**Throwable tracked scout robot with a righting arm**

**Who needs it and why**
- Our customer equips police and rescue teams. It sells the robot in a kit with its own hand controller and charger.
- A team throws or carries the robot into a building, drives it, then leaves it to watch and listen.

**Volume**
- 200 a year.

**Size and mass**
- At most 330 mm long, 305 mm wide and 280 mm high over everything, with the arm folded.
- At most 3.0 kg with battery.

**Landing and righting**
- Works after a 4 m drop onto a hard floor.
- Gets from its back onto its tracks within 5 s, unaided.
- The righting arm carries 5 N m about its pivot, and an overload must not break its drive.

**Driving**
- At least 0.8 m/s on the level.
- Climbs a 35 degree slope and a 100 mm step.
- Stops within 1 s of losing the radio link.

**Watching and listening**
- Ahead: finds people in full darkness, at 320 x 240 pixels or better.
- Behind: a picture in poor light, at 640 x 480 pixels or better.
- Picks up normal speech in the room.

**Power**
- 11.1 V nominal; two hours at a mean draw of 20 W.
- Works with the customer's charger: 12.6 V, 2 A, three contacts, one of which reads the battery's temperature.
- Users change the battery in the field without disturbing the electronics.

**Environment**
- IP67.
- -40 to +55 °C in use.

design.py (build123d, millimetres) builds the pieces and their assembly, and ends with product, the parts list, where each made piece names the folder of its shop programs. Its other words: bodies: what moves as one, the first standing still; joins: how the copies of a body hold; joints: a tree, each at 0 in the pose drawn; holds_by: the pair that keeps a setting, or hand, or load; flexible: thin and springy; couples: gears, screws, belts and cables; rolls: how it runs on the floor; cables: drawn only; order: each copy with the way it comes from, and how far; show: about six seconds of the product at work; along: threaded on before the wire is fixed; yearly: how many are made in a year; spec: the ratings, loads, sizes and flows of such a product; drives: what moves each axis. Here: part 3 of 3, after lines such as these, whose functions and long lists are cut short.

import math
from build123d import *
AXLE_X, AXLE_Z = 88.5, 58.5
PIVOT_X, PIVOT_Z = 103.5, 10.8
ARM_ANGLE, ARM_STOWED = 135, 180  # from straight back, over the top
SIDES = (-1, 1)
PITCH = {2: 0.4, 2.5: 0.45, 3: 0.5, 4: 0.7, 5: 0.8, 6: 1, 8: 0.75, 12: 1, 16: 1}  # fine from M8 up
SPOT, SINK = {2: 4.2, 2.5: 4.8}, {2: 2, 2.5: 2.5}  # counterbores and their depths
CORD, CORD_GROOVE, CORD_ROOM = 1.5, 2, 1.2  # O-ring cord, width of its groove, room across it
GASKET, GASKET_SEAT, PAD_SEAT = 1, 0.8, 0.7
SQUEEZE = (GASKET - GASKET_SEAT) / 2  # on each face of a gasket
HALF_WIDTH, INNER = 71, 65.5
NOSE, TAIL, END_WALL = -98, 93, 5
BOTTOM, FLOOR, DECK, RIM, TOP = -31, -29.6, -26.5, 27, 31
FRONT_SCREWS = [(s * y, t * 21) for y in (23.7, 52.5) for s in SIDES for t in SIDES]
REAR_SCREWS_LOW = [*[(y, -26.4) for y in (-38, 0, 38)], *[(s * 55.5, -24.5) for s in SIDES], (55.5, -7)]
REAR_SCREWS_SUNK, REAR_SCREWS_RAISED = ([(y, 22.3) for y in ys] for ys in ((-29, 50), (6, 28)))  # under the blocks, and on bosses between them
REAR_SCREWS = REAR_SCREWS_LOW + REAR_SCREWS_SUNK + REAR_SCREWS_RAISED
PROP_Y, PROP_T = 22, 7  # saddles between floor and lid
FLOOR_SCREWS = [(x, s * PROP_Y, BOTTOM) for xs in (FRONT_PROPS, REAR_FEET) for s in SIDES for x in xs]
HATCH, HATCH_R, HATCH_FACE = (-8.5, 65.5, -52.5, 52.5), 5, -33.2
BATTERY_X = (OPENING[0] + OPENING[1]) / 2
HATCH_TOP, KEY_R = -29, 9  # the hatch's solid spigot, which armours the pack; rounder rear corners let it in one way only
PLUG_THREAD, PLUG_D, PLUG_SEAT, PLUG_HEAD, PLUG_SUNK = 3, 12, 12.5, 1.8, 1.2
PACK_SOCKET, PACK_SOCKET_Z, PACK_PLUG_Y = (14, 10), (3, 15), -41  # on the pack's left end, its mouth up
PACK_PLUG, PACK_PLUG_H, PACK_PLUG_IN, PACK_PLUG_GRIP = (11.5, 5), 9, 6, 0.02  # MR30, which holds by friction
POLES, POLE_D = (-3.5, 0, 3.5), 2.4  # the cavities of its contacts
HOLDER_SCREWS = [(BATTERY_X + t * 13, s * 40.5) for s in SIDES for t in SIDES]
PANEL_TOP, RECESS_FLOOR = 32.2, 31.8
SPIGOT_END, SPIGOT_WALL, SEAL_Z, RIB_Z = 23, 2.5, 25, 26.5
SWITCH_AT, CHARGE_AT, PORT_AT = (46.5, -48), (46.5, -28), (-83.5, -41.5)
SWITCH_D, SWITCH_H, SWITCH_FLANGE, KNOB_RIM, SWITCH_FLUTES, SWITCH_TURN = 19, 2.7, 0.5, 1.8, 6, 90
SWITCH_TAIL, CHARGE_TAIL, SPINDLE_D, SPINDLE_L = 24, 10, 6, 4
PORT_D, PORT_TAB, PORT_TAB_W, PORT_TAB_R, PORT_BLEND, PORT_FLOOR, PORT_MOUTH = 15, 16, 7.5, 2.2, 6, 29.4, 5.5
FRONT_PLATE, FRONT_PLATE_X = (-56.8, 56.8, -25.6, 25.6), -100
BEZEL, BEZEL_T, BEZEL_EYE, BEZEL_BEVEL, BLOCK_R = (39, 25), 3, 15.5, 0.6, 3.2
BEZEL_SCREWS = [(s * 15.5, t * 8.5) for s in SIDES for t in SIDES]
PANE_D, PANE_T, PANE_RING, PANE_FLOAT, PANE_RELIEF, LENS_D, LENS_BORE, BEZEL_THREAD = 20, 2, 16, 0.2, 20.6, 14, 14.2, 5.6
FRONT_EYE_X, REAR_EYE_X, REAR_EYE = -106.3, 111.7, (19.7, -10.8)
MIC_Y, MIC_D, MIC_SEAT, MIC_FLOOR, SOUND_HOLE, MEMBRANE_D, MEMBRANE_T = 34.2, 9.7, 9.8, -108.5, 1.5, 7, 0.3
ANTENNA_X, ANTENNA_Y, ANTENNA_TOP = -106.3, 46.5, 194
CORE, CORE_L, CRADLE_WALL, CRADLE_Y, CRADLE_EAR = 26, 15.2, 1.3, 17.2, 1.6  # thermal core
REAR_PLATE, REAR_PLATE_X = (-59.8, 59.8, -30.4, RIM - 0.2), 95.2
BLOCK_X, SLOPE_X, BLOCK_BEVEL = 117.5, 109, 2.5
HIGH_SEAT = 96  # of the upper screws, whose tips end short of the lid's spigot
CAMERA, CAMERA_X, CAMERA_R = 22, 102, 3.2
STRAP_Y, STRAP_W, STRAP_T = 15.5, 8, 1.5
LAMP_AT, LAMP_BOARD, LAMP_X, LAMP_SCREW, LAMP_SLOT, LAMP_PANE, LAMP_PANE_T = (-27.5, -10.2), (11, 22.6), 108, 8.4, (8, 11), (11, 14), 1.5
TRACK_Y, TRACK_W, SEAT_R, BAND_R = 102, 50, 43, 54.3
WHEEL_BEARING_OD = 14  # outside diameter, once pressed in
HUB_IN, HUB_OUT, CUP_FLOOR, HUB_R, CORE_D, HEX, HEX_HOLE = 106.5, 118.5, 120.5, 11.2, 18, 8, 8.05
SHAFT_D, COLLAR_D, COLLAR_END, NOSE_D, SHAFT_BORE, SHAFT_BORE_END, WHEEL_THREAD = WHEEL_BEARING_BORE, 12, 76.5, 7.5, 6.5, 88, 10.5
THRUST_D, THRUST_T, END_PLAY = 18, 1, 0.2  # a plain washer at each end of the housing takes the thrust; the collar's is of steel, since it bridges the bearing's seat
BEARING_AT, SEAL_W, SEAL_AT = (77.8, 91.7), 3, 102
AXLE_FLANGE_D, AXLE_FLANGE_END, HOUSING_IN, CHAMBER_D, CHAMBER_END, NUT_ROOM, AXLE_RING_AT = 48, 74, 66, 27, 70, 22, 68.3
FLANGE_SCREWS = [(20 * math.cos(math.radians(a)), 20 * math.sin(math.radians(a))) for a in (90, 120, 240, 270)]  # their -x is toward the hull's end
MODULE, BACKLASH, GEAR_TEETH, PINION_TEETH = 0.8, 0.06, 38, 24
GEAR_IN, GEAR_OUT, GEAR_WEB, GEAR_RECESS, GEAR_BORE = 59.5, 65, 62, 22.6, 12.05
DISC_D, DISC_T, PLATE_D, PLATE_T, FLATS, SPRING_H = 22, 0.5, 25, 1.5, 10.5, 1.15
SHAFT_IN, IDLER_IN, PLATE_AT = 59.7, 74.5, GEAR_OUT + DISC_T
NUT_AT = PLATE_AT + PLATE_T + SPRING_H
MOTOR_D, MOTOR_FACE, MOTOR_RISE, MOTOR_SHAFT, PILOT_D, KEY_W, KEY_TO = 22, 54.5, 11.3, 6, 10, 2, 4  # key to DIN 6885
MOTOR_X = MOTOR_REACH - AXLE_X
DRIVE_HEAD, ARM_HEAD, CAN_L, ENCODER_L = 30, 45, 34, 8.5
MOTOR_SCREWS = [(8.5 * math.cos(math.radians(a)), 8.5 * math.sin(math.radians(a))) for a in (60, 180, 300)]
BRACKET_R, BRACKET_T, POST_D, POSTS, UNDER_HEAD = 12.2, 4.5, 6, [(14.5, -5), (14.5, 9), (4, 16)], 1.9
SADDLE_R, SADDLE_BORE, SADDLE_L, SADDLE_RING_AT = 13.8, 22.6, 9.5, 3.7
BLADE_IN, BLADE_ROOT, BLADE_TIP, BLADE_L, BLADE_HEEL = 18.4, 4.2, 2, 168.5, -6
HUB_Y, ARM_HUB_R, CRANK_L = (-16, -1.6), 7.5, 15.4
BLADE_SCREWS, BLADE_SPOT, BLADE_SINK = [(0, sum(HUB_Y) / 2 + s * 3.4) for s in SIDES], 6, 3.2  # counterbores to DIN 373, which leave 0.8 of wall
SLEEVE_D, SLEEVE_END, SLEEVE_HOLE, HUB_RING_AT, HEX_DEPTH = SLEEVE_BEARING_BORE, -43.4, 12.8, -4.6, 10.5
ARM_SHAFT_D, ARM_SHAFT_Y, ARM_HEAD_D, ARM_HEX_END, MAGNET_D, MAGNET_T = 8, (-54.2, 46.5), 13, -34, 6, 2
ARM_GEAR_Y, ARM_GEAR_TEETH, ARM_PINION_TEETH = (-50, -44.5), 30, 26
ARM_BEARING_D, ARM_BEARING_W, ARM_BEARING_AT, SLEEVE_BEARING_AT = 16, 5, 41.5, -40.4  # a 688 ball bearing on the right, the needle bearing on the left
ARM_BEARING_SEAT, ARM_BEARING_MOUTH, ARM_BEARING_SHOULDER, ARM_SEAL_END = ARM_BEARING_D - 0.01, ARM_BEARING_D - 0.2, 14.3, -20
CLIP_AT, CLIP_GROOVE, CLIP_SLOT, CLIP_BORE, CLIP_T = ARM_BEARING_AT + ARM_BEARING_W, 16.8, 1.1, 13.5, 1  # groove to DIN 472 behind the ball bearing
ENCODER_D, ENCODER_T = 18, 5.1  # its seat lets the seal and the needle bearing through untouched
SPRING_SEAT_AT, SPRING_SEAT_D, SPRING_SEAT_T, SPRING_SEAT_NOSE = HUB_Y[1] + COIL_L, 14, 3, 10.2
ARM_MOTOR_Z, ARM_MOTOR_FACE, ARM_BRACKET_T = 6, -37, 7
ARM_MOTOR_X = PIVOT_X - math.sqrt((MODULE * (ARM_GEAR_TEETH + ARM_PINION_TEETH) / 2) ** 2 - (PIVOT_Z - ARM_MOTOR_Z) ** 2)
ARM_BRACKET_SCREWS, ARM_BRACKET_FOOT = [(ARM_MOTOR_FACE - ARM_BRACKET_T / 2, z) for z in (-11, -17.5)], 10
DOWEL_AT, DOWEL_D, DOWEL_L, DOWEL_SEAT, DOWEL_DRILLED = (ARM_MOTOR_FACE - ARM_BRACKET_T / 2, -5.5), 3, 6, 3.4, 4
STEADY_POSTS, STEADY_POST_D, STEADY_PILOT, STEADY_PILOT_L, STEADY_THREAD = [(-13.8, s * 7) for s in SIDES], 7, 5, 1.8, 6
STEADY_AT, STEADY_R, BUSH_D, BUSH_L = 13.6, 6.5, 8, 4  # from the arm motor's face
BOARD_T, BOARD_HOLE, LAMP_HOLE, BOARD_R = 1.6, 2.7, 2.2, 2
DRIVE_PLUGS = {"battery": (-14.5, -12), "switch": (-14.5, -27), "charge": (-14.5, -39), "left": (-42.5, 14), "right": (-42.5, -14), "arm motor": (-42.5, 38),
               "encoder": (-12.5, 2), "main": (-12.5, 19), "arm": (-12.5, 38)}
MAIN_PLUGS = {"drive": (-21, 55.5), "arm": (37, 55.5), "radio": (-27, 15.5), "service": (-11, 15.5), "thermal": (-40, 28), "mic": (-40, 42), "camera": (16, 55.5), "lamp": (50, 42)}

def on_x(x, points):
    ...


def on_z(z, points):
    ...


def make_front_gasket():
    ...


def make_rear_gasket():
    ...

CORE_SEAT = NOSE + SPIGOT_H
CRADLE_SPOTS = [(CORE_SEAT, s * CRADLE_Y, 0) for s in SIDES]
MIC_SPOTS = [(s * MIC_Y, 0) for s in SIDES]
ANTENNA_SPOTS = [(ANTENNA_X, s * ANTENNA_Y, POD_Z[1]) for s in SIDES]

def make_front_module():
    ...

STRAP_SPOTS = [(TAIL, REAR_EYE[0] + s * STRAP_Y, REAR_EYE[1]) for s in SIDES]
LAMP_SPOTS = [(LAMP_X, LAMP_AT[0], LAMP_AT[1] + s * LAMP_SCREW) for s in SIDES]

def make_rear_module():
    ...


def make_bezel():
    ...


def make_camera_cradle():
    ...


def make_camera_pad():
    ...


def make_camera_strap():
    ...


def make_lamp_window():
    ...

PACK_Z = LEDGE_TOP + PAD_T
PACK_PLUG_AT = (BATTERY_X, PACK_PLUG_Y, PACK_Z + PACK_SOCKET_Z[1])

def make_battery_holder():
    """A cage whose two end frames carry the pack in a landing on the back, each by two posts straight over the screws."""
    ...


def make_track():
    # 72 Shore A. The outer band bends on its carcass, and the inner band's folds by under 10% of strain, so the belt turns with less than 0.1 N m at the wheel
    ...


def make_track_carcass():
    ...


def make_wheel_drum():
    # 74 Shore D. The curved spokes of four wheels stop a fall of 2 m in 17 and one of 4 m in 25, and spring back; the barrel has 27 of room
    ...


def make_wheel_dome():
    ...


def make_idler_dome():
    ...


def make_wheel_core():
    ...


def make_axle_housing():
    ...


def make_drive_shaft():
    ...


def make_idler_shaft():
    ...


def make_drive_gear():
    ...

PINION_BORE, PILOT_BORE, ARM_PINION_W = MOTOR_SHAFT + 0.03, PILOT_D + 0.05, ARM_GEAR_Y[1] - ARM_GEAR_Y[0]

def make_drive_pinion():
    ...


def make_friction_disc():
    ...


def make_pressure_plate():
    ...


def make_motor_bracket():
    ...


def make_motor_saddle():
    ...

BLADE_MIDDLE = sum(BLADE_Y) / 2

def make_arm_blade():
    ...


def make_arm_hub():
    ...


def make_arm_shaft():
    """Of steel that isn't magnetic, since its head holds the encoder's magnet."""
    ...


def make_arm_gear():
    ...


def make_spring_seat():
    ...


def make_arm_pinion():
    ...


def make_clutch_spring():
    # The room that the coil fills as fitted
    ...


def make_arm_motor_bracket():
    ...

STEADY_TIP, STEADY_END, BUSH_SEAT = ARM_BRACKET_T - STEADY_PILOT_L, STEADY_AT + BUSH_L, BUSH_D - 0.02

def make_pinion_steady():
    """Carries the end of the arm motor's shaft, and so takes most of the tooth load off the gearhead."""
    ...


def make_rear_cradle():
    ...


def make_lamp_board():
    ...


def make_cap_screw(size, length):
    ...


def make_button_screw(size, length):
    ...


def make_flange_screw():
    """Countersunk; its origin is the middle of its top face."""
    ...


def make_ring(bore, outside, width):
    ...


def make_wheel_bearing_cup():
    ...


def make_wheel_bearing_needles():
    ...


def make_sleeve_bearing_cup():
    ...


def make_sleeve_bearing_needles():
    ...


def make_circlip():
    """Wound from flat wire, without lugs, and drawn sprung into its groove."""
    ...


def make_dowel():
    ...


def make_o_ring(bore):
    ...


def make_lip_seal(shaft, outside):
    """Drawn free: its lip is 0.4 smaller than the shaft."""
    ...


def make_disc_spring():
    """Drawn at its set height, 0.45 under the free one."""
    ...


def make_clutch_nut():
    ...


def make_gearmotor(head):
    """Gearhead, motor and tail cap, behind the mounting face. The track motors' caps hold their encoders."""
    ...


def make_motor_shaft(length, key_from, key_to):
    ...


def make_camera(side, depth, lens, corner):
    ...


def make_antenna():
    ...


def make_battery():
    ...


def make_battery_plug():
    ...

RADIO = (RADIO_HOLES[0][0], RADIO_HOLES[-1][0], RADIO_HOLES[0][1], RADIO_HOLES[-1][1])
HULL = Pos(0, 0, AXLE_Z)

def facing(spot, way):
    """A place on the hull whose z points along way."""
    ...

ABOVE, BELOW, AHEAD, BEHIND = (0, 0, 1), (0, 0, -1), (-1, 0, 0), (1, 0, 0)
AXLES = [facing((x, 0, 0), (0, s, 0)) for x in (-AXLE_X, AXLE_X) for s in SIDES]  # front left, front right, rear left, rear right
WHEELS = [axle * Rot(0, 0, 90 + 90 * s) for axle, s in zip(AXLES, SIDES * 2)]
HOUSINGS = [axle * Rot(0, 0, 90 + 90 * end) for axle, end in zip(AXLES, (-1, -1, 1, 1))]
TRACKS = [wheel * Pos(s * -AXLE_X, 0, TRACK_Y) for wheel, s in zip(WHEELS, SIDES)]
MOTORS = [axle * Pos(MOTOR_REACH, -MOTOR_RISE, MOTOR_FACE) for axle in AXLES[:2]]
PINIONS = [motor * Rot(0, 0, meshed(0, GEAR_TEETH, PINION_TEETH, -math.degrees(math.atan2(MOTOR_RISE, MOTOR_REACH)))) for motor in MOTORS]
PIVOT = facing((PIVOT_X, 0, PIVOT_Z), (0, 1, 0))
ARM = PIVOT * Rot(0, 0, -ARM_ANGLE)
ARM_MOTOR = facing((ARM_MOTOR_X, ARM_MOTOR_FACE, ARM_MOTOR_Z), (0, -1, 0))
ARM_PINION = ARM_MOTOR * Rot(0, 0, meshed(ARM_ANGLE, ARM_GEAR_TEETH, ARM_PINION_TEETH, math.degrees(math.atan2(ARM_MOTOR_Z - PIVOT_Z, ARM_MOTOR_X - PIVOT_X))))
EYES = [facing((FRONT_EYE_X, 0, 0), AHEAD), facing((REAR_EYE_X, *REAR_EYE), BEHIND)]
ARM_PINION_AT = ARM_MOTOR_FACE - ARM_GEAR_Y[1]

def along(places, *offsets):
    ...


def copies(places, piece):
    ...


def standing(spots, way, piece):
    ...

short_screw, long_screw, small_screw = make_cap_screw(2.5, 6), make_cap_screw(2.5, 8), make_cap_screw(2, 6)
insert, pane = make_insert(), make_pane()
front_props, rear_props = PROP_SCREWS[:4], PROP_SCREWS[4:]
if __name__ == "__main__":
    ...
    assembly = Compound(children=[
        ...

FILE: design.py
        HULL * Pos(BATTERY_X, 0, PACK_Z) * make_battery(),  # Battery-1
        facing(PACK_PLUG_AT, ABOVE) * make_battery_plug(),  # Battery plug-1
        HULL * make_battery_holder(),  # Battery holder-1
        *standing(on_z(HATCH_FACE + SINK[2.5], HOLDER_SCREWS), BELOW, short_screw),  # Holder screw
        *standing(on_z(HATCH_TOP, HOLDER_SCREWS), BELOW, insert),  # Holder insert
        HULL * make_front_module(),  # Front module-1
        facing((NOSE - SQUEEZE, 0, 0), BEHIND) * make_front_gasket(),  # Front gasket-1
        *standing(on_x(FRONT_PLATE_X, FRONT_SCREWS), AHEAD, long_screw),  # Front screw
        *copies(EYES, make_bezel()),  # Bezel
        *copies([e * Pos(u, v, BEZEL_T - SINK[2]) for e in EYES for u, v in BEZEL_SCREWS], small_screw),  # Bezel screw
        *copies(along(EYES, -PANE_T - CORD_ROOM / 2, CORD_ROOM / 2), make_o_ring(PANE_RING)),  # Window ring
        *copies(along(EYES, -PANE_T / 2), make_o_ring(PANE_D)),  # Window seal
        EYES[0] * Pos(0, 0, -PANE_T) * pane,  # Germanium window-1
        EYES[1] * Pos(0, 0, -PANE_T) * pane,  # Glass window-1
        facing((CORE_SEAT, 0, 0), AHEAD) * make_camera(CORE, CORE_L, 7.8, 1.5),  # Thermal camera-1
        facing((CORE_SEAT, 0, 0), BEHIND) * make_camera_cradle(),  # Camera cradle-1
        *copies([facing((CORE_SEAT + CORE_L, 0, 0), BEHIND), facing((TAIL, *REAR_EYE), BEHIND)], make_camera_pad()),  # Camera pad
        *standing([(x + CRADLE_EAR, y, z) for x, y, z in CRADLE_SPOTS], BEHIND, short_screw),  # Camera screw
        facing((MIC_FLOOR + MEMBRANE_T, *MIC_SPOTS[0]), BEHIND) * make_ring(0, MIC_D, 4.5),  # Microphone-1
        *standing(on_x(MIC_FLOOR, MIC_SPOTS), BEHIND, make_ring(0, MEMBRANE_D, MEMBRANE_T)),  # Membrane
        *standing(ANTENNA_SPOTS, ABOVE, make_antenna()),  # Antenna
        HULL * make_rear_module(),  # Rear module-1
        facing((TAIL - GASKET + SQUEEZE, 0, 0), BEHIND) * make_rear_gasket(),  # Rear gasket-1
        *standing(on_x(REAR_PLATE_X, REAR_SCREWS_LOW) + on_x(HIGH_SEAT, REAR_SCREWS_SUNK + REAR_SCREWS_RAISED), BEHIND, long_screw),  # Rear screw
        facing((CAMERA_X, *REAR_EYE), BEHIND) * make_camera(CAMERA, CAMERA_X - TAIL - PAD_SEAT, 7.2, CAMERA_R),  # Rear camera-1
        facing((TAIL, *REAR_EYE), AHEAD) * make_camera_strap(),  # Camera strap-1
        *standing([(x - STRAP_T, y, z) for x, y, z in STRAP_SPOTS], AHEAD, short_screw),  # Camera screw
        facing((LAMP_X - BOARD_T, *LAMP_AT), BEHIND) * make_lamp_board(),  # Lamp board-1
        *standing([(x - BOARD_T, y, z) for x, y, z in LAMP_SPOTS], AHEAD, small_screw),  # Lamp screw
        facing((BLOCK_X - LAMP_PANE_T, *LAMP_AT), BEHIND) * make_lamp_window(),  # Lamp window-1
        *copies(TRACKS, make_track()),  # Track
        *copies(TRACKS, make_track_carcass()),  # Track carcass
        *copies(along(WHEELS, HUB_IN), make_wheel_drum()),  # Wheel drum
        *copies(along(WHEELS, HUB_IN), make_wheel_core()),  # Wheel core
        *copies(along(WHEELS[:2], HUB_OUT), make_wheel_dome()),  # Wheel dome
        *copies(along(WHEELS[2:], HUB_OUT), make_idler_dome()),  # Idler dome
        *copies(along(WHEELS, CUP_FLOOR), make_ring(5.3, 12, 1)),  # Wheel washer
        *copies(along(WHEELS, CUP_FLOOR + 1), make_button_screw(5, 10)),  # Wheel screw
        *copies(along(HOUSINGS, HALF_WIDTH), make_axle_housing()),  # Axle housing
        *copies(along(AXLES, AXLE_RING_AT), make_o_ring(30.5)),  # Axle ring
        *copies([housing * Pos(u, v, AXLE_FLANGE_END) for housing in HOUSINGS for u, v in FLANGE_SCREWS], make_flange_screw()),  # Flange screw
        *copies(along(AXLES, *BEARING_AT), make_wheel_bearing_cup()),  # Wheel bearing outer
        *copies(along(AXLES, *BEARING_AT), make_wheel_bearing_needles()),  # Wheel bearing inner
        *copies(along(AXLES, COLLAR_END), make_ring(SHAFT_D + 0.1, THRUST_D, THRUST_T)),  # Collar washer
        *copies(along(AXLES, HUB_IN - THRUST_T), make_ring(SHAFT_D + 0.1, THRUST_D, THRUST_T)),  # Thrust washer
        *copies(along(AXLES, SEAL_AT), make_lip_seal(SHAFT_D, WHEEL_BEARING_OD)),  # Wheel seal
        *copies(along(AXLES[:2], HUB_IN), make_drive_shaft()),  # Drive shaft
        *copies(along(AXLES[2:], HUB_IN), make_idler_shaft()),  # Idler shaft
        *copies(along(AXLES[:2], GEAR_IN), make_drive_gear()),  # Drive gear
        *copies(along(AXLES[:2], GEAR_WEB - DISC_T, GEAR_OUT), make_friction_disc()),  # Friction disc
        *copies(along(AXLES[:2], PLATE_AT), make_pressure_plate()),  # Pressure plate
        *copies(along(AXLES[:2], PLATE_AT + PLATE_T), make_disc_spring()),  # Disc spring
        *copies(along(AXLES[:2], NUT_AT), make_clutch_nut()),  # Clutch nut
        *copies(MOTORS, make_gearmotor(DRIVE_HEAD)),  # Drive motor
        *copies(PINIONS, make_motor_shaft(GEAR_OUT - MOTOR_FACE, GEAR_IN - MOTOR_FACE, GEAR_OUT - MOTOR_FACE)),  # Drive motor shaft
        *copies(along(PINIONS, GEAR_IN - MOTOR_FACE), make_drive_pinion()),  # Drive pinion
        *copies(MOTORS, make_motor_bracket()),  # Motor bracket
        *copies([motor * Pos(u, v, UNDER_HEAD) for motor in (*MOTORS, ARM_MOTOR) for u, v in MOTOR_SCREWS], short_screw),  # Motor screw
        *copies([motor * Pos(u, v, HALF_WIDTH - SINK[2.5] - MOTOR_FACE) for motor in MOTORS for u, v in POSTS], make_cap_screw(2.5, 10)),  # Bracket screw
        *copies(along(MOTORS, PROP_Y - MOTOR_FACE), make_motor_saddle()),  # Motor saddle
        *copies(along(MOTORS, PROP_Y + SADDLE_RING_AT - MOTOR_FACE), make_o_ring(MOTOR_D - 0.5)),  # Saddle ring
        *standing(on_z(RIB_Z, front_props), ABOVE, insert),  # Saddle insert
        *standing(on_z(DECK, front_props), BELOW, insert),  # Saddle insert
        HULL * make_rear_cradle(),  # Rear cradle-1
        *standing(on_z(RIB_Z, rear_props), ABOVE, insert),  # Cradle insert
        *standing(on_z(DECK, FLOOR_SCREWS[4:]), BELOW, insert),  # Cradle insert
        ARM_MOTOR * Rot(0, 0, 240) * make_gearmotor(ARM_HEAD),  # Arm motor-1
        ARM_PINION * make_motor_shaft(STEADY_END, ARM_PINION_AT, ARM_PINION_AT + ARM_PINION_W),  # Arm motor shaft-1
        ARM_PINION * Pos(0, 0, ARM_PINION_AT) * make_arm_pinion(),  # Arm pinion-1
        ARM_MOTOR * make_arm_motor_bracket(),  # Arm motor bracket-1
        ARM_MOTOR * make_pinion_steady(),  # Pinion steady-1
        ARM_MOTOR * Pos(0, 0, STEADY_AT) * make_ring(MOTOR_SHAFT + 0.04, BUSH_D, BUSH_L),  # Steady bush-1
        *copies([ARM_MOTOR * Pos(u, v, 0) * Rot(180, 0, 0) for u, v in STEADY_POSTS], make_cap_screw(2.5, 10)),  # Steady screw
        facing((TAIL + DOWEL_L / 2, *DOWEL_AT), AHEAD) * make_dowel(),  # Bracket dowel-1
        *standing(on_x(TAIL - ARM_BRACKET_FOOT, ARM_BRACKET_SCREWS), AHEAD, make_cap_screw(3, 16)),  # Arm bracket screw
        ARM * make_arm_shaft(),  # Arm shaft-1
        ARM * Pos(0, 0, ARM_GEAR_Y[0]) * make_arm_gear(),  # Arm gear-1
        ARM * Pos(0, 0, ARM_SHAFT_Y[0]) * make_ring(0, MAGNET_D, MAGNET_T),  # Encoder magnet-1
        PIVOT * Pos(0, 0, REAR_PLATE[0]) * make_ring(0, ENCODER_D - 0.06, ENCODER_T),  # Arm encoder-1
        PIVOT * Pos(0, 0, ARM_BEARING_AT) * make_ring(10.7, ARM_BEARING_D, ARM_BEARING_W),  # Arm bearing outer-1
        PIVOT * Pos(0, 0, ARM_BEARING_AT) * make_ring(ARM_SHAFT_D, 10.6, ARM_BEARING_W),  # Arm bearing inner-1
        PIVOT * Pos(0, 0, CLIP_AT) * make_circlip(),  # Arm circlip-1
        PIVOT * Pos(0, 0, SLEEVE_BEARING_AT) * make_sleeve_bearing_cup(),  # Sleeve bearing cup-1
        PIVOT * Pos(0, 0, SLEEVE_BEARING_AT) * make_sleeve_bearing_needles(),  # Sleeve bearing needles-1
        PIVOT * Pos(0, 0, ARM_SEAL_END - SEAL_W) * make_lip_seal(SLEEVE_D, ARM_BEARING_D),  # Arm seal-1
        ARM * make_arm_hub(),  # Arm hub-1
        ARM * Pos(0, 0, HUB_RING_AT) * make_o_ring(ARM_SHAFT_D),  # Hub ring-1
        ARM * Pos(0, 0, HUB_Y[1]) * make_clutch_spring(),  # Clutch spring-1
        ARM * Pos(0, 0, SPRING_SEAT_AT) * make_spring_seat(),  # Spring seat-1
        ARM * Pos(0, 0, ARM_SHAFT_Y[1]) * make_ring(4.3, 10, 1),  # End washer-1
        ARM * Pos(0, 0, ARM_SHAFT_Y[1] + 1) * make_button_screw(4, 12),  # End screw-1
        ARM * make_arm_blade(),  # Arm blade-1
        *copies([ARM * Pos(x, BLADE_IN + BLADE_ROOT - BLADE_SINK, z) * Rot(-90, 0, 0) for x, z in BLADE_SCREWS], make_cap_screw(3, 10)),  # Blade screw
    ])


# ---------------------------------------------------------------- product
def made(folder, material, finish):
    return {"folder": folder, "material": material, "finish": finish}


def unit(name, material, finish, grams, *threads):
    return {"bought": name, "material": material, "finish": finish, "grams": grams, **({"threads": list(threads)} if threads else {})}


def stainless(name, finish="blackened steel"):
    return {"bought": name, "material": "stainless steel", "finish": finish}


def thread(male, size, z0, z1, x=0, y=0):
    return {"male": male, "d": size, "pitch": PITCH[size], "from": [x, y, z0], "to": [x, y, z1]}


def each(name, *numbers):
    """each("Pin", 3) is Pin-1 to Pin-3; each("Pin", 2, 3) is Pin-2 and Pin-3."""
    return [f"{name}-{k}" for k in range(numbers[0] if len(numbers) > 1 else 1, numbers[-1] + 1)]


def put(names, way, travel=40):
    return {"put": [names] if isinstance(names, str) else names, "from": list(way), "travel": travel}


def lifted(point):
    return [point[0], point[1], point[2] + AXLE_Z]


def cable(d, colour, *points):
    ways = [(Vector(b) - Vector(a)).normalized() for a, b in zip(points[:1] + points[:-1], points[1:] + points[-1:])]
    return {"d": d, "finish": f"{colour} rubber", "through": [["hull", lifted(p), list(way)] for p, way in zip(points, ways)]}


def cores(count, d, across, *points, starts=((), (), ())):
    """Cores side by side, across apart: plus, minus and the thermistor. starts: the way of each out of its own pole."""
    shifts = [(k - (count - 1) / 2) * Vector(across) for k in range(count)]
    return [cable(d, colour, *start, *[tuple(Vector(p) + shift) for p in points]) for start, shift, colour in zip(starts, shifts, ("red", "black", "white"))]


ALLOY, HARD_ALLOY, GEAR_STEEL = "aluminium 6061-T6", "aluminium 7075-T6", "case-hardening steel 16MnCr5"
SHAFT_STEEL, PLAIN_STAINLESS = "stainless steel 420", "stainless steel 316"
ANODISED, URETHANE, BLACK = "#4c4c4e anodised aluminium", "#434345 plastic", "black rubber"
DRIVE_MOTOR = "planetary gear motor 22 mm high-torque, 12 V 14 W, 26:1, 285 rpm, 0.4 N m, gearhead rated 2.4 N m, with magnetic encoder"
ARM_GEARMOTOR = "planetary gear motor 22 mm high-torque, 12 V 14 W, 561:1, 13.5 rpm, 5.2 N m"
ROTARY_SWITCH = "sealed rotary on-off switch M16 x 1, 90 degrees, with detent and flat knob, 24 V 10 A, IP67"
WHEEL_NEEDLES, SLEEVE_NEEDLES = "drawn cup needle bearing HK1010, 10 x 14 x 10", "drawn cup needle bearing HK1210, 12 x 16 x 10"
MOTOR_THREADS = [thread(False, 2.5, 0, -5, u, v) for u, v in MOTOR_SCREWS]
SHORT, SMALL = stainless("ISO4762 M2.5x6"), stainless("ISO4762 M2x6")
SEALING = {n: unit(f"sealing screw M2.5x{n}, socket head with O-ring", "stainless steel", "blackened steel", 0.3 + 0.03 * n, thread(True, 2.5, 0, -n)) for n in (6, 8, 10)}
INSERT = {"bought": "INSERT M2.5x4"}
NAMES, DOMES = ("left", "right"), each("Wheel dome", 2) + each("Idler dome", 2)


def turning(k):
    """What turns with wheel k."""
    shaft = [f"Drive shaft-{k}", f"Drive gear-{k}", *each("Friction disc", 2 * k - 1, 2 * k), f"Pressure plate-{k}", f"Disc spring-{k}", f"Clutch nut-{k}"] if k < 3 else [f"Idler shaft-{k - 2}"]
    needles = each("Wheel bearing inner", 2 * k - 1, 2 * k)
    return [*shaft, *needles, DOMES[k - 1], *[f"{name}-{k}" for name in ("Thrust washer", "Wheel core", "Wheel drum", "Wheel washer", "Wheel screw")]]


def axle_steps(k):
    out, inward = (0, SIDES[(k - 1) % 2], 0), (0, -SIDES[(k - 1) % 2], 0)
    bearing = lambda n, way: put([f"Wheel bearing outer-{n}", f"Wheel bearing inner-{n}"], way)
    clutch = [{"group": f"clutch {k}", "steps": [{"put": [f"Drive shaft-{k}"]}, *[put(name, out, 70) for name in (
        f"Friction disc-{2 * k - 1}", f"Drive gear-{k}", f"Friction disc-{2 * k}", f"Pressure plate-{k}", f"Disc spring-{k}", f"Clutch nut-{k}")]]}] if k < 3 else []
    return [*clutch, {"group": f"axle {k}", "steps": [
        {"put": [f"Axle housing-{k}"]}, bearing(2 * k, out), bearing(2 * k - 1, inward), put(f"Wheel seal-{k}", out), put(f"Axle ring-{k}", inward), put(f"Collar washer-{k}", inward),
        put(f"@clutch {k}" if k < 3 else f"Idler shaft-{k - 2}", inward, 70), put(f"Thrust washer-{k}", out)]},
        {"group": f"wheel {k}", "steps": [{"put": [f"Wheel core-{k}"]}, put(f"Wheel drum-{k}", inward)]}]


def motor_steps(k):
    out, inward = (0, SIDES[k - 1], 0), (0, -SIDES[k - 1], 0)
    return [{"group": f"saddle {k}", "steps": [{"put": [f"Motor saddle-{k}"]}, put(each("Saddle insert", 2 * k - 1, 2 * k), ABOVE), put(each("Saddle insert", 2 * k + 3, 2 * k + 4), BELOW),
                                                put(f"Saddle ring-{k}", out)]},
            {"group": f"motor {k}", "steps": [{"put": [f"Drive motor-{k}", f"Drive motor shaft-{k}"]}, put(f"@saddle {k}", out, 60), put(f"Motor bracket-{k}", out),
                                               put(each("Motor screw", 3 * k - 2, 3 * k), out), put(f"Drive pinion-{k}", out)]}]


def eye_steps(k, pane, way):
    return [put(f"Window ring-{2 * k - 1}", way), put(f"Window seal-{k}", way), put(pane, way), put(f"Window ring-{2 * k}", way), put(f"Bezel-{k}", way), put(each("Bezel screw", 4 * k - 3, 4 * k), way)]


LEFT, RIGHT = (0, -1, 0), (0, 1, 0)
ALONG_BLADE = (math.cos(math.radians(ARM_ANGLE)), 0, math.sin(math.radians(ARM_ANGLE)))
OFF_BLADE = (ALONG_BLADE[2], 0, -ALONG_BLADE[0])
ORDER = [
    *[step for k in (1, 2, 3, 4) for step in axle_steps(k)], *motor_steps(1), *motor_steps(2),
    {"group": "cradle", "steps": [{"put": ["Rear cradle-1"]}, put(each("Cradle insert", 4), ABOVE), put(each("Cradle insert", 5, 8), BELOW)]},
    *[{"group": f"track {k}", "steps": [{"put": [f"Track carcass-{k}"]}, put(f"Track-{k}", (0, s, 0), 60)]} for k, s in enumerate(SIDES, 1)],
    {"group": "front", "steps": [{"put": ["Front module-1"]}, *eye_steps(1, "Germanium window-1", AHEAD), put("Thermal camera-1", BEHIND), put("Camera pad-1", BEHIND),
                                 put("Camera cradle-1", BEHIND), put(each("Camera screw", 2), BEHIND), put(each("Membrane", 2), BEHIND), put("Microphone-1", BEHIND),
                                 put("Front gasket-1", BEHIND)]},
    {"group": "steady", "steps": [{"put": ["Pinion steady-1"]}, put("Steady bush-1", RIGHT)]},
    {"group": "arm motor", "steps": [{"put": ["Arm motor-1", "Arm motor shaft-1"]}, put("Arm motor bracket-1", LEFT), put(each("Motor screw", 7, 9), LEFT), put("Arm pinion-1", LEFT),
                                     put("@steady", LEFT), put(each("Steady screw", 2), RIGHT, 90)]},
    {"group": "hub", "steps": [{"put": ["Arm hub-1"]}, put("Hub ring-1", RIGHT)]},
    {"group": "rear", "steps": [
        {"put": ["Rear module-1"]}, *eye_steps(2, "Glass window-1", BEHIND), put("Rear camera-1", AHEAD), put("Camera pad-2", AHEAD), put("Camera strap-1", AHEAD),
        put(each("Camera screw", 3, 4), AHEAD), put("Lamp board-1", AHEAD), put(each("Lamp screw", 2), AHEAD), put("Lamp window-1", BEHIND),
        put("Arm seal-1", LEFT, 50), put(["Sleeve bearing cup-1", "Sleeve bearing needles-1"], LEFT), put("Arm gear-1", AHEAD), {"put": ["@hub"], "path": [[0, 26, 0], [40, 26, 0]]},
        # The spring goes in at its free length, with hub and gear pushed to the left. Its seat and the bearing follow from the right, the end screw draws the stack home, and the circlip shuts the bearing in
        {**put("Clutch spring-1", BEHIND), "aside": {name: list(LEFT) for name in ("Arm hub-1", "Hub ring-1", "Arm gear-1")}},
        put("Arm shaft-1", LEFT, 115), put("Spring seat-1", RIGHT), put(["Arm bearing outer-1", "Arm bearing inner-1"], RIGHT),
        put("End washer-1", RIGHT), put("End screw-1", RIGHT), put("Arm circlip-1", RIGHT),
        put("Encoder magnet-1", LEFT), put("Arm encoder-1", LEFT), put("Bracket dowel-1", AHEAD),
        put("@arm motor", AHEAD), put(each("Arm bracket screw", 2), AHEAD), put("Rear gasket-1", AHEAD)]},
    {"group": "lid", "steps": [{"put": ["Lid-1"]}, put(["Power switch-1", "Switch knob-1"], ABOVE), put("Charging socket-1", ABOVE), put("Service socket-1", BELOW), put("Port cap-1", ABOVE),
                               put("Main board-1", BELOW), put("Thermal pad-1", BELOW), put("Radio-1", BELOW), put(each("Board screw", 8), BELOW), put("Lid seal-1", BELOW)]},
    {"group": "holder", "steps": [{"put": ["Battery holder-1"]}, put(each("Holder insert", 4), BELOW)]},
    # The battery's lead goes in with the drive board and hangs out of the opening; its plug is pushed into the pack outside the hull
    {"group": "battery", "steps": [{"put": ["Battery hatch-1"]}, put(each("Battery pad", 2), ABOVE), put("Battery-1", ABOVE), put("@holder", ABOVE, 50), put(each("Holder screw", 4), BELOW),
                                   put("Hatch gasket-1", ABOVE, 50), put("Battery plug-1", ABOVE)]},
    {"put": ["Tub-1"]},
    *[step for k, s in enumerate(SIDES, 1) for step in (put(f"@motor {k}", ABOVE, 70), put(each("Bracket screw", 3 * k - 2, 3 * k), (0, s, 0)), put(each("Floor screw", 2 * k - 1, 2 * k), BELOW))],
    *[step for k, s in enumerate(SIDES * 2, 1) for step in (put(f"@axle {k}", (0, s, 0)), put(each("Flange screw", 4 * k - 3, 4 * k), (0, s, 0)))],
    put("Drive board-1", ABOVE, 60), put(each("Board screw", 9, 14), ABOVE, 60), put("@cradle", ABOVE, 60), put(each("Floor screw", 5, 8), BELOW),
    put("@front", AHEAD), put(each("Antenna", 2), ABOVE), put(each("Front screw", 8), AHEAD), put("@rear", BEHIND), put(each("Rear screw", len(REAR_SCREWS)), BEHIND),
    put("@lid", ABOVE), put(each("Lid screw", 14), ABOVE), put(each("Prop screw", 8), ABOVE),
    put("@battery", BELOW, 50), put(each("Hatch screw", 8), BELOW), put(each("Test plug", 2), BELOW),
    *[step for k, s in enumerate(SIDES, 1) for step in (put(f"@wheel {k}", (0, s, 0), 60), put(f"@wheel {k + 2}", (0, s, 0), 60), put(f"@track {k}", (0, s, 0), 60),
                                                        put(DOMES[k - 1::2], (0, s, 0)), *[put([f"{name}-{k}", f"{name}-{k + 2}"], (0, s, 0)) for name in ("Wheel washer", "Wheel screw")])],

    put("Arm blade-1", OFF_BLADE), put(each("Blade screw", 2), OFF_BLADE),
]

TAIL_SOCKET_X, TAIL_SOCKET_Y = MOTOR_X + MOTOR_D / 2 - 0.5, DRIVE_HEAD + CAN_L + ENCODER_L / 2 - MOTOR_FACE
PACK_POLES = [[(BATTERY_X + x - bow, PACK_PLUG_Y + x * bow / 3 - bow, PACK_PLUG_AT[2] + z) for bow, z in ((0, -PACK_PLUG_IN), (0, 0), (0, PACK_PLUG_H), (1.5, PACK_PLUG_H + 7))] for x in POLES]
ENCODER_LEAD = (PIVOT_X - ENCODER_D / 2 + 1, REAR_PLATE[0] + ENCODER_T, PIVOT_Z)  # it leaves at the rim of the inner face, clear of the shaft's head
RADIO_WAY = [(-7.5, -41, 17.4), (-9, -36, 11), (-18, -10, 8), (-25, 9, 8), (*MAIN_PLUGS["radio"], 14)]

product = {
    "name": "Throwable tracked scout robot",
    "yearly": 200,
    "pieces": {
        "Tub": made("tub", ALLOY, ANODISED),
        "Lid": made("lid", ALLOY, ANODISED),
        "Battery hatch": made("battery_hatch", ALLOY, ANODISED),
        "Front module": made("front_module", ALLOY, ANODISED),
        "Rear module": made("rear_module", ALLOY, ANODISED),
        "Bezel": made("bezel", ALLOY, ANODISED),
        "Front gasket": made("front_gasket", "silicone", BLACK),
        "Rear gasket": made("rear_gasket", "silicone", BLACK),
        "Hatch gasket": made("hatch_gasket", "silicone", BLACK),
        "Port cap": made("port_cap", "silicone", "#3c3c3e rubber"),
        "Camera cradle": made("camera_cradle", "PA12", "black plastic"),
        "Camera pad": made("camera_pad", "foam", BLACK),
        "Camera strap": made("camera_strap", "aluminium 5052-H32", "aluminium"),
        "Lamp window": made("lamp_window", "PC", "clear"),
        "Battery holder": made("battery_holder", "PA12", "black plastic"),
        "Battery pad": made("battery_pad", "foam", BLACK),
        "Track": made("track", "rubber NR", "#2c2c2e rubber"),
        "Wheel drum": made("wheel_drum", "TPU", URETHANE),
        "Wheel dome": made("wheel_dome", "TPU", URETHANE),
        "Idler dome": made("idler_dome", "TPU", URETHANE),
        "Wheel core": made("wheel_core", HARD_ALLOY, "aluminium"),
        "Axle housing": made("axle_housing", ALLOY, ANODISED),
        "Drive shaft": {**made("drive_shaft", SHAFT_STEEL, "steel"), "threads": [thread(True, 12, NUT_AT - 0.5 - HUB_IN, COLLAR_END - HUB_IN)]},
        "Idler shaft": made("idler_shaft", SHAFT_STEEL, "steel"),
        "Drive gear": made("drive_gear", GEAR_STEEL, "steel"),
        "Drive pinion": made("drive_pinion", GEAR_STEEL, "steel"),
        "Friction disc": made("friction_disc", "phosphor bronze", "bronze"),
        "Pressure plate": made("pressure_plate", "stainless steel 304", "steel"),
        "Motor bracket": made("motor_bracket", ALLOY, "aluminium"),
        "Motor saddle": made("motor_saddle", "PA12", "black plastic"),
        "Rear cradle": made("rear_cradle", "PA12", "black plastic"),
        "Arm motor bracket": made("arm_motor_bracket", ALLOY, "aluminium"),
        "Pinion steady": made("pinion_steady", ALLOY, "aluminium"),
        "Arm pinion": made("arm_pinion", GEAR_STEEL, "steel"),
        "Arm gear": made("arm_gear", GEAR_STEEL, "steel"),
        "Arm shaft": made("arm_shaft", PLAIN_STAINLESS, "steel"),
        "Spring seat": made("spring_seat", PLAIN_STAINLESS, "steel"),
        "Arm hub": made("arm_hub", SHAFT_STEEL, "blackened steel"),
        "Arm blade": made("arm_blade", HARD_ALLOY, ANODISED),
        "Clutch spring": made("clutch_spring", "spring steel", "blackened steel"),
        "Drive board": made("drive_board", "FR4", "green"),
        "Main board": made("main_board", "FR4", "green"),
        "Lamp board": made("lamp_board", "FR4", "green"),
        "Drive motor": unit(DRIVE_MOTOR, "steel", "grey zinc steel", 108, *MOTOR_THREADS),
        "Drive motor shaft": unit(DRIVE_MOTOR, "steel", "steel", 3),
        "Arm motor": unit(ARM_GEARMOTOR, "steel", "grey zinc steel", 138, *MOTOR_THREADS),
        "Arm motor shaft": unit(ARM_GEARMOTOR, "steel", "steel", 4),
        "Arm encoder": unit("absolute magnetic encoder 18 mm, potted in a closed aluminium case, 3.3 V, analogue output", "aluminium", "black anodised aluminium", 2.5),
        "Encoder magnet": unit("disc magnet 6 x 2, diametrically magnetised", "neodymium", "nickel", 0.4),
        "Battery": unit("lithium-ion battery pack 3S2P 18650, low-temperature cells, 11.1 V 4.6 Ah, with protection circuit, thermistor and MR30 socket", "cells in sleeve", "#2456a6 plastic", 277),
        "Battery plug": unit("keyed plug MR30, 3 poles, 15 A, on the drive board's lead", "PA6 and brass", "yellow plastic", 1.5),
        "Radio": unit("video and data radio module, 12 V 5 W, balanced audio input, two 50 ohm sockets", "board and shield", "tin", 24),
        "Thermal pad": unit("self-adhesive thermal gap pad 41 x 29 x 1", "acrylic elastomer foam", "grey rubber", 2.5),
        "Antenna": unit("flexible whip antenna 50 ohm, sealed M6 stud", "nickel-titanium in a plastic sleeve", "black plastic", 6, thread(True, 6, 0, -7)),
        "Thermal camera": unit("thermal camera core 384 x 288, 17 um, 5.7 mm lens, 5 V 1 W", "aluminium and germanium", "black paint", 22),
        "Rear camera": unit("low-light camera 1/3 inch CCD 720 x 576, 60 degrees, 5 V 1 W", "plastic and glass", "black plastic", 8),
        "Germanium window": unit("germanium window 20 x 2, hard carbon coat", "germanium", "#30323c paint", 3.3),
        "Glass window": unit("toughened glass window 20 x 2", "glass", "clear", 1.6),
        "Microphone": unit("wired electret microphone 9.7 mm, -44 dB, two leads with plug", "aluminium", "aluminium", 0.7),
        "Membrane": unit("self-adhesive acoustic and pressure vent membrane 7, IP67", "polyester membrane", "black plastic", 0.02),
        "Power switch": unit(ROTARY_SWITCH, "aluminium and plastic", "#3c3c3e paint", 8, thread(True, 16, 0, -7)),
        "Switch knob": unit(ROTARY_SWITCH, "aluminium", "#3c3c3e paint", 1.6),
        "Charging socket": unit("sealed charging socket M12 x 1 with cap, 3 poles, 12.6 V 3 A, IP67", "aluminium and plastic", "#3c3c3e paint", 4, thread(True, 12, 0, -7)),
        "Service socket": unit("sealed data socket M8 x 0.75, 4 poles, IP67", "brass and plastic", "nickel", 3, thread(True, 8, 0, RIB_Z - PORT_FLOOR)),
        "Test plug": unit("slotted screw plug M3, head 12, with O-ring", "stainless steel", "blackened steel", 1.7, thread(True, PLUG_THREAD, 0, -4)),
        "Track carcass": unit("endless flat belt 688 x 48 x 0.8, woven aramid in precured rubber", "fabric", "#2c2c2e rubber", 30),
        "Wheel bearing outer": unit(WHEEL_NEEDLES, "case-hardened sheet steel", "bright steel", 2.25),
        "Wheel bearing inner": unit(WHEEL_NEEDLES, "bearing steel 100Cr6 needles in a steel cage", "bright steel", 1.84),
        "Sleeve bearing cup": unit(SLEEVE_NEEDLES, "case-hardened sheet steel", "bright steel", 2.53),
        "Sleeve bearing needles": unit(SLEEVE_NEEDLES, "bearing steel 100Cr6 needles in a steel cage", "bright steel", 2.07),
        "Collar washer": unit("hardened thrust washer 10 x 18 x 1, greased", "spring steel", "bright steel", 1.37),
        "Thrust washer": unit("plain thrust washer 10 x 18 x 1, self-lubricating, 80 MPa", "PA6-GF30", "dark grey plastic", 0.25),
        "Arm bearing outer": {**stainless("BEARING 688", "steel"), "grams": 2.6},  # with rubber seals: it stands in the wet
        "Arm bearing inner": {**stainless("BEARING 688", "steel"), "grams": 1.2},
        "Arm circlip": {**unit("bore circlip 16 x 1 without lugs, groove 16.8 x 1.1", "stainless spring steel", "steel", 0.6), "flexible": True},
        "Steady bush": unit("wrapped plain bush 6 x 8 x 4, PTFE-lined", "steel and PTFE", "steel", 0.6),
        "Bracket dowel": {"bought": "ISO2338 3x6"},
        "Wheel seal": unit("rotary shaft seal 10 x 14 x 3, low-temperature nbr", "rubber", BLACK, 0.5),
        "Arm seal": unit("rotary shaft seal 12 x 16 x 3, low-temperature nbr", "rubber", BLACK, 0.6),
        "Lid seal": unit("O-ring 190 x 1.5, silicone", "silicone", BLACK, 1.3),
        "Axle ring": {"bought": "ORING 30.5x1.5", "material": "silicone"},
        "Window ring": {"bought": "ORING 16x1.5", "material": "silicone"},
        "Window seal": {"bought": "ORING 20x1.5", "material": "silicone"},
        "Saddle ring": {"bought": "ORING 21.5x1.5", "material": "silicone"},
        "Hub ring": {"bought": "ORING 8x1.5", "material": "silicone"},
        "Disc spring": unit("clutch disc spring 25 x 12.2 x 0.9, free height 1.6, 780 N at 1.15", "spring steel 51CrV4", "phosphated, dark grey", 2.6),
        "Clutch nut": {"bought": "ISO4035 M12x1"},
        "End washer": unit("washer 4.3 x 10 x 1", "stainless steel", "steel", 0.5),
        "End screw": stainless("ISO7380 M4x12", "steel"),
        "Wheel washer": unit("washer 5.3 x 12 x 1", "stainless steel", "blackened steel", 0.7),
        "Wheel screw": stainless("ISO7380 M5x10", "#6a6a6c steel"),
        "Blade screw": stainless("ISO4762 M3x10"),
        "Flange screw": stainless("ISO10642 M3x8", "steel"),
        "Arm bracket screw": {"bought": "ISO4762 M3x16"},
        "Steady screw": {"bought": "ISO4762 M2.5x10"},
        "Hatch screw": unit("sealing screw M2.5x5, button head with O-ring", "stainless steel", "blackened steel", 0.3, thread(True, 2.5, 0, -5)),
        "Lid screw": SHORT, "Board screw": SHORT, "Camera screw": SHORT, "Motor screw": SHORT,
        "Front screw": SEALING[8], "Rear screw": SEALING[8], "Bezel screw": SMALL, "Lamp screw": SMALL,
        "Prop screw": SEALING[6], "Floor screw": SEALING[6], "Holder screw": SEALING[6], "Bracket screw": SEALING[10],
        "Holder insert": INSERT, "Saddle insert": INSERT, "Cradle insert": INSERT,
    },
    "bodies": {
        "hull": ["Tub-1", *each("Collar washer", 4)],
        **{f"{name} drive wheel": turning(k) for k, name in enumerate(NAMES, 1)},
        **{f"{name} idler wheel": turning(k) for k, name in enumerate(NAMES, 3)},
        **{f"{name} pinion": [f"Drive pinion-{k}", f"Drive motor shaft-{k}"] for k, name in enumerate(NAMES, 1)},
        "arm": ["Arm shaft-1", "Arm gear-1", "Encoder magnet-1", "Arm bearing inner-1", "Sleeve bearing needles-1", "Arm hub-1", "Hub ring-1", "Clutch spring-1", "Spring seat-1",
                "End washer-1", "End screw-1", "Arm blade-1", *each("Blade screw", 2)],
        "arm pinion": ["Arm pinion-1", "Arm motor shaft-1"],
        "switch knob": ["Switch knob-1"],
    },
    "joins": [
        *[[f"Wheel bearing outer-{n}", f"Axle housing-{(n + 1) // 2}", "press"] for n in range(1, 9)],
        *[[f"Track-{k}", f"Track carcass-{k}", "overmould"] for k in (1, 2)],
        *[[f"Wheel seal-{k}", f"Axle housing-{k}", "press"] for k in (1, 2, 3, 4)],
        *[[f"Wheel drum-{k}", f"Wheel core-{k}", "overmould"] for k in (1, 2, 3, 4)], *[[name, f"Wheel drum-{k}", "snap"] for k, name in enumerate(DOMES, 1)],
        *[[f"Drive pinion-{k}", f"Drive motor shaft-{k}", "glue"] for k in (1, 2)], ["Arm pinion-1", "Arm motor shaft-1", "glue"],  # retaining compound; the key takes the torque
        *[[name, "Rear module-1", "press"] for name in ("Arm bearing outer-1", "Sleeve bearing cup-1", "Arm seal-1")], ["Arm bearing inner-1", "Arm shaft-1", "press"],
        ["Arm circlip-1", "Rear module-1", "snap"], ["Encoder magnet-1", "Arm shaft-1", "glue"],
        ["Arm encoder-1", "Rear module-1", "glue"],  # retaining compound all round: its aluminium case shuts the hull, and shrinks with it in the cold
        *[[name, "Battery hatch-1", "glue"] for name in each("Battery pad", 2)], ["Thermal pad-1", "Radio-1", "glue"], ["Camera pad-1", "Thermal camera-1", "glue"], ["Camera pad-2", "Camera strap-1", "glue"],  # self-adhesive
        ["Steady bush-1", "Pinion steady-1", "press"], ["Bracket dowel-1", "Rear module-1", "press"], ["Battery plug-1", "Battery-1", "press"],
        *[[name, "Tub-1", "glue"] for name in each("Flange screw", 16)],
        *[[f"Wheel screw-{k}", turning(k)[0], "glue"] for k in (1, 2, 3, 4)], *[[f"Clutch nut-{k}", f"Drive shaft-{k}", "glue"] for k in (1, 2)],
        *[[name, ("Drive motor-1", "Drive motor-2", "Arm motor-1")[k // 3], "glue"] for k, name in enumerate(each("Motor screw", 9))],
        *[[f"{name}-{k}", seat, "glue"] for k in (1, 2) for name, seat in (("Blade screw", "Arm hub-1"), ("Steady screw", "Pinion steady-1"), ("Arm bracket screw", "Rear module-1"))],
        *[[name, f"Motor bracket-{k // 3 + 1}", "glue"] for k, name in enumerate(each("Bracket screw", 6))], ["End screw-1", "Arm shaft-1", "glue"],
        ["Lamp window-1", "Rear module-1", "glue"], ["Port cap-1", "Service socket-1", "press"], ["Port cap-1", "Lid-1", "glue"],
        *[[name, "Front module-1", "glue"] for name in ("Microphone-1", *each("Membrane", 2))],
        *[[name, "Battery holder-1", "press"] for name in each("Holder insert", 4)], *[[name, "Rear cradle-1", "press"] for name in each("Cradle insert", 8)],
        *[[name, f"Motor saddle-{k // 2 % 2 + 1}", "press"] for k, name in enumerate(each("Saddle insert", 8))],
    ],
    "joints": [
        *[{"name": f"{name} {kind}", "type": "hinge", "on": "hull", "moves": f"{name} {kind} wheel", "at": lifted((x, s * TRACK_Y, 0)), "axis": LEFT}
          for kind, x in (("drive", -AXLE_X), ("idler", AXLE_X)) for name, s in zip(NAMES, SIDES)],
        *[{"name": f"{name} motor", "type": "hinge", "on": "hull", "moves": f"{name} pinion", "at": lifted((MOTOR_X, s * MOTOR_FACE, s * MOTOR_RISE)), "axis": LEFT} for name, s in zip(NAMES, SIDES)],
        {"name": "arm", "type": "hinge", "on": "hull", "moves": "arm", "at": lifted((PIVOT_X, BLADE_MIDDLE, PIVOT_Z)), "axis": LEFT, "range": [-ARM_ANGLE, ARM_STOWED - ARM_ANGLE]},
        {"name": "arm motor", "type": "hinge", "on": "hull", "moves": "arm pinion", "at": lifted((ARM_MOTOR_X, ARM_MOTOR_FACE, ARM_MOTOR_Z)), "axis": LEFT},
        {"name": "power switch", "type": "hinge", "on": "hull", "moves": "switch knob", "at": lifted((*SWITCH_AT, PANEL_TOP)), "axis": ABOVE, "range": [0, SWITCH_TURN],
         "holds_by": ["Switch knob-1", "Power switch-1"]},
    ],
    "couples": [
        *[{"follows": f"{name} motor", "drive": f"{name} drive", "ratio": -GEAR_TEETH / PINION_TEETH, "between": [f"Drive pinion-{k}", f"Drive gear-{k}"]} for k, name in enumerate(NAMES, 1)],
        *[{"follows": f"{name} idler", "drive": f"{name} drive", "between": [f"Wheel drum-{k + 2}", f"Wheel drum-{k}"], "belt": f"Track-{k}"} for k, name in enumerate(NAMES, 1)],
        {"follows": "arm motor", "drive": "arm", "ratio": -ARM_GEAR_TEETH / ARM_PINION_TEETH, "between": ["Arm pinion-1", "Arm gear-1"]},
    ],
    "drives": [
        *[{"joint": f"{name} drive", "by": [f"Drive motor-{k}", f"Drive motor shaft-{k}"], "rated": 0.6, "peak": 1.5, "speed": 1080} for k, name in enumerate(NAMES, 1)],
        {"joint": "arm", "by": ["Arm motor-1", "Arm motor shaft-1"], "rated": 3.6, "peak": 4.2, "speed": 70},
    ],
    "rolls": {"along": [-1, 0, 0], "wheels": [[f"{name} {kind}", f"Wheel drum-{k + n}"] for kind, n in (("drive", 0), ("idler", 2)) for k, name in enumerate(NAMES, 1)]},
    # Rails: 11.1 V from the pack, 10 A fuse and power switch, 8.2 A peak. From it 5 V 1 A (step-down converter) and 3.3 V 0.1 A (regulator), both on the main board.
    # Charging: 12.6 V 2 A from a charger outside, through a 3 A fuse. The socket's third pole brings it the pack's thermistor, which stops it below 0 C and above 45 C.
    # Left and right motors: an H-bridge each on the drive board, which its current monitor chops at 3.3 A; from the monitor's output the controller keeps to 1.3 A over 2 s.
    # Their six-way leads carry the encoder's 3.3 V and two channels. Arm motor: a third bridge there, chopped at 0.9 A. Arm encoder: 3.3 V and an analogue input.
    # Cameras: 5 V, 0.2 A each, and a video switch. Lamp: 5 V, 0.1 A, switched by a MOSFET. Radio: 11.1 V, 0.45 A.
    # Microphone: a 3.3 V regulator and a ground of its own, a filtered bias and a preamplifier of 40 dB, then a balanced pair in the radio's ribbon.
    # Stop: the power switch breaks the supply of all three drives and of the controller; the bridges brake in a reset, and when the watchdog misses the link for 0.5 s.
    # The loops let the lid stand on its right edge on the tub's rim, and the battery come out, while they are plugged. Leads that pass a gear are staked to the wall with silicone.
    # Leads of four cores and more are ribbons, drawn round at their thickness
    "cables": [
        *cores(3, 2, (0.5, 2, 0), (19, -43.5, 12), (10, -43.5, 10), (2, -41.5, 3.5), (-7, -36.5, -3), (-21, -31, -7), (-32, -26, -4.5), (-33, -22, 3),
               (-24, -17, 5), (-16, -13.5, -2), (*DRIVE_PLUGS["battery"], -11), starts=PACK_POLES),
        *cores(2, 2, (1.2, 0.9, 1.6), (*SWITCH_AT, 8.2), (43, -49, -1), (30, -50, -4), (0, -50, 0), (-28, -50, 4), (-42, -38, 4), (-44, -10, 4), (-38, 6, 4.5), (-24, 8, 4.5), (-12, -3, 4.5), (-10, -19, 4),
               (-12, -27, -2), (*DRIVE_PLUGS["switch"], -11)),
        *cores(3, 1.5, (-1.1, 0, 1.1), (*CHARGE_AT, PANEL_TOP - CHARGE_TAIL), (46, -23, 18), (43, -8, 18), (31, 4, 18), (8, 5, 18), (-14, 1, 12), (-32, -12, 9.5), (-38, -30, 9.5), (-35, -46, 9), (-24, -54, 9), (-15, -48, 7),
               (-14.5, -41, -3), (*DRIVE_PLUGS["charge"], -12)),
        cable(1.5, "blue", (TAIL_SOCKET_X, TAIL_SOCKET_Y, -MOTOR_RISE), (-53.5, 14, -7.5), (-49, 14, -4.5), (-44.5, 14, -7), (*DRIVE_PLUGS["left"], -12)),
        cable(1.5, "blue", (TAIL_SOCKET_X, -TAIL_SOCKET_Y, MOTOR_RISE), (-50, -14, 8), (-46, -14, -1), (*DRIVE_PLUGS["right"], -12)),
        cable(1.5, "grey", (*DRIVE_PLUGS["main"], -13), (-12, 26, -7), (-8, 35, -3), (0, 44, 0), (10, 45, 1), (16, 52, 2), (10, 59, 3), (-8, 58, 4), (-18, 56, 7), (*MAIN_PLUGS["drive"], 14)),
        cable(1.5, "grey", (*DRIVE_PLUGS["arm"], -13), (-9, 42, -8), (0, 49, -6), (25, 49, -7), (48, 50, -6), (55, 56, -2), (49, 61, 3), (40, 58, 7), (*MAIN_PLUGS["arm"], 14)),
        cable(1.5, "blue", (76.3, 46.3, -3.1), (72, 47, -10), (62, 52, -16), (30, 58, -18), (0, 57, -14), (-22, 52, -5), (-35, 44, -2), (-41, 39, -5), (*DRIVE_PLUGS["arm motor"], -12)),
        cable(1, "grey", ENCODER_LEAD, (92, -53.5, 7), (89.5, -53.5, -2), (85, -53, -10), (70, -54, -18), (30, -55, -19), (2, -50, -14), (-4.5, -35, -9), (-5, -10, -6), (-9, 0, -7), (*DRIVE_PLUGS["encoder"], -13)),
        cable(1.2, "yellow", (-88, 0, CORE / 2), (-86.5, 0, 19), (-81, 3, 23.5), (-74, 6, 24.3), (-62, 8, 24.3), (-52, 8, 20), (-42, 8, 11), (-26, 16, 6), (-20, 27, 5), (-28, 33, 6), (-37, 30, 8), (*MAIN_PLUGS["thermal"], 14)),
        cable(1.2, "yellow", (93.7, 27, -18), (87, 30, -17.5), (76, 40, -19), (60, 48, -21), (38, 53, -16), (15, 54, -12), (-2, 54, -8), (-7, 53, 0), (0, 52, 6), (11, 54.5, 7.5), (*MAIN_PLUGS["camera"], 14)),
        cable(1, "red", (LAMP_X - BOARD_T, *LAMP_AT), (95, -28, -10), (86, -30, -12), (72, -32, -9), (63, -33, 2), (58, -29, 10), (56, -15, 13), (55, 8, 13), (56, 28, 13), (59, 42, 6), (53, 48, -1), (42, 47, -2), (39, 46, 4), (47, 43.5, 8),
              (*MAIN_PLUGS["lamp"], 14)),
        cable(1, "white", (-103.7, -MIC_Y, 0), (-92, -MIC_Y, 2), (-80, -33, 8), (-66, -31, 9), (-53, -25, 2), (-49, -5, 0), (-46, 22, 3), (-34, 38, 3), (-28, 47, 4), (-34, 53, 5), (-40, 48, 8), (*MAIN_PLUGS["mic"], 14)),
        cable(1.2, "grey", (*PORT_AT, 18.4), (-79, -40, 13.5), (-66, -35, 13), (-45, -20, 15), (-25, 0, 15), (-15, 10, 13.5), (*MAIN_PLUGS["service"], 14)),
        *cores(2, 1, (3.6, 0, 0), *RADIO_WAY),
        cable(1.5, "grey", *RADIO_WAY),
        cable(1.1, "black", (ANTENNA_X, -ANTENNA_Y, 4), (-103, -ANTENNA_Y, 0.5), (-95, -ANTENNA_Y, 0), (-82, -48, 5), (-66, -49, 6), (-48, -53, 3), (-25, -60, 0), (14, -60, 0), (23, -59, 7), (15, -58, 14), (-15, -58, 14),
              (-38, -54, 13), (-48, -48, 13), (RADIO[0], -45.5, 17.4)),
        cable(1.1, "black", (ANTENNA_X, ANTENNA_Y, 4), (-103, ANTENNA_Y, 0.5), (-95, ANTENNA_Y, -1), (-84, 45, -5), (-66, 45, -6), (-48, 47, -1), (-26, 56, 0), (-12, 49, 7), (-16, 38, 11), (-32, 24, 12), (-46, 14, 8), (-49, 0, 11),
              (-48, -20, 12), (-50, -32, 12), (RADIO[0], -36.5, 17.4)),
    ],
    "order": ORDER,
    "show": [{"move": {"arm": 45}, "seconds": 0.8}, {"move": {"roll": 300}, "seconds": 2},
             {"move": {"arm": -135}, "seconds": 2.6}, {"move": {"arm": 0, "roll": 0}, "seconds": 2}],
    "spec": {"size": [294, 273, 252.5], "grams": 3000, "volts": 11.1, "watts": 20, "ip": 67, "run_hours": 2, "loads": [{"joint": "arm", "newton_metres": 5}]},
}
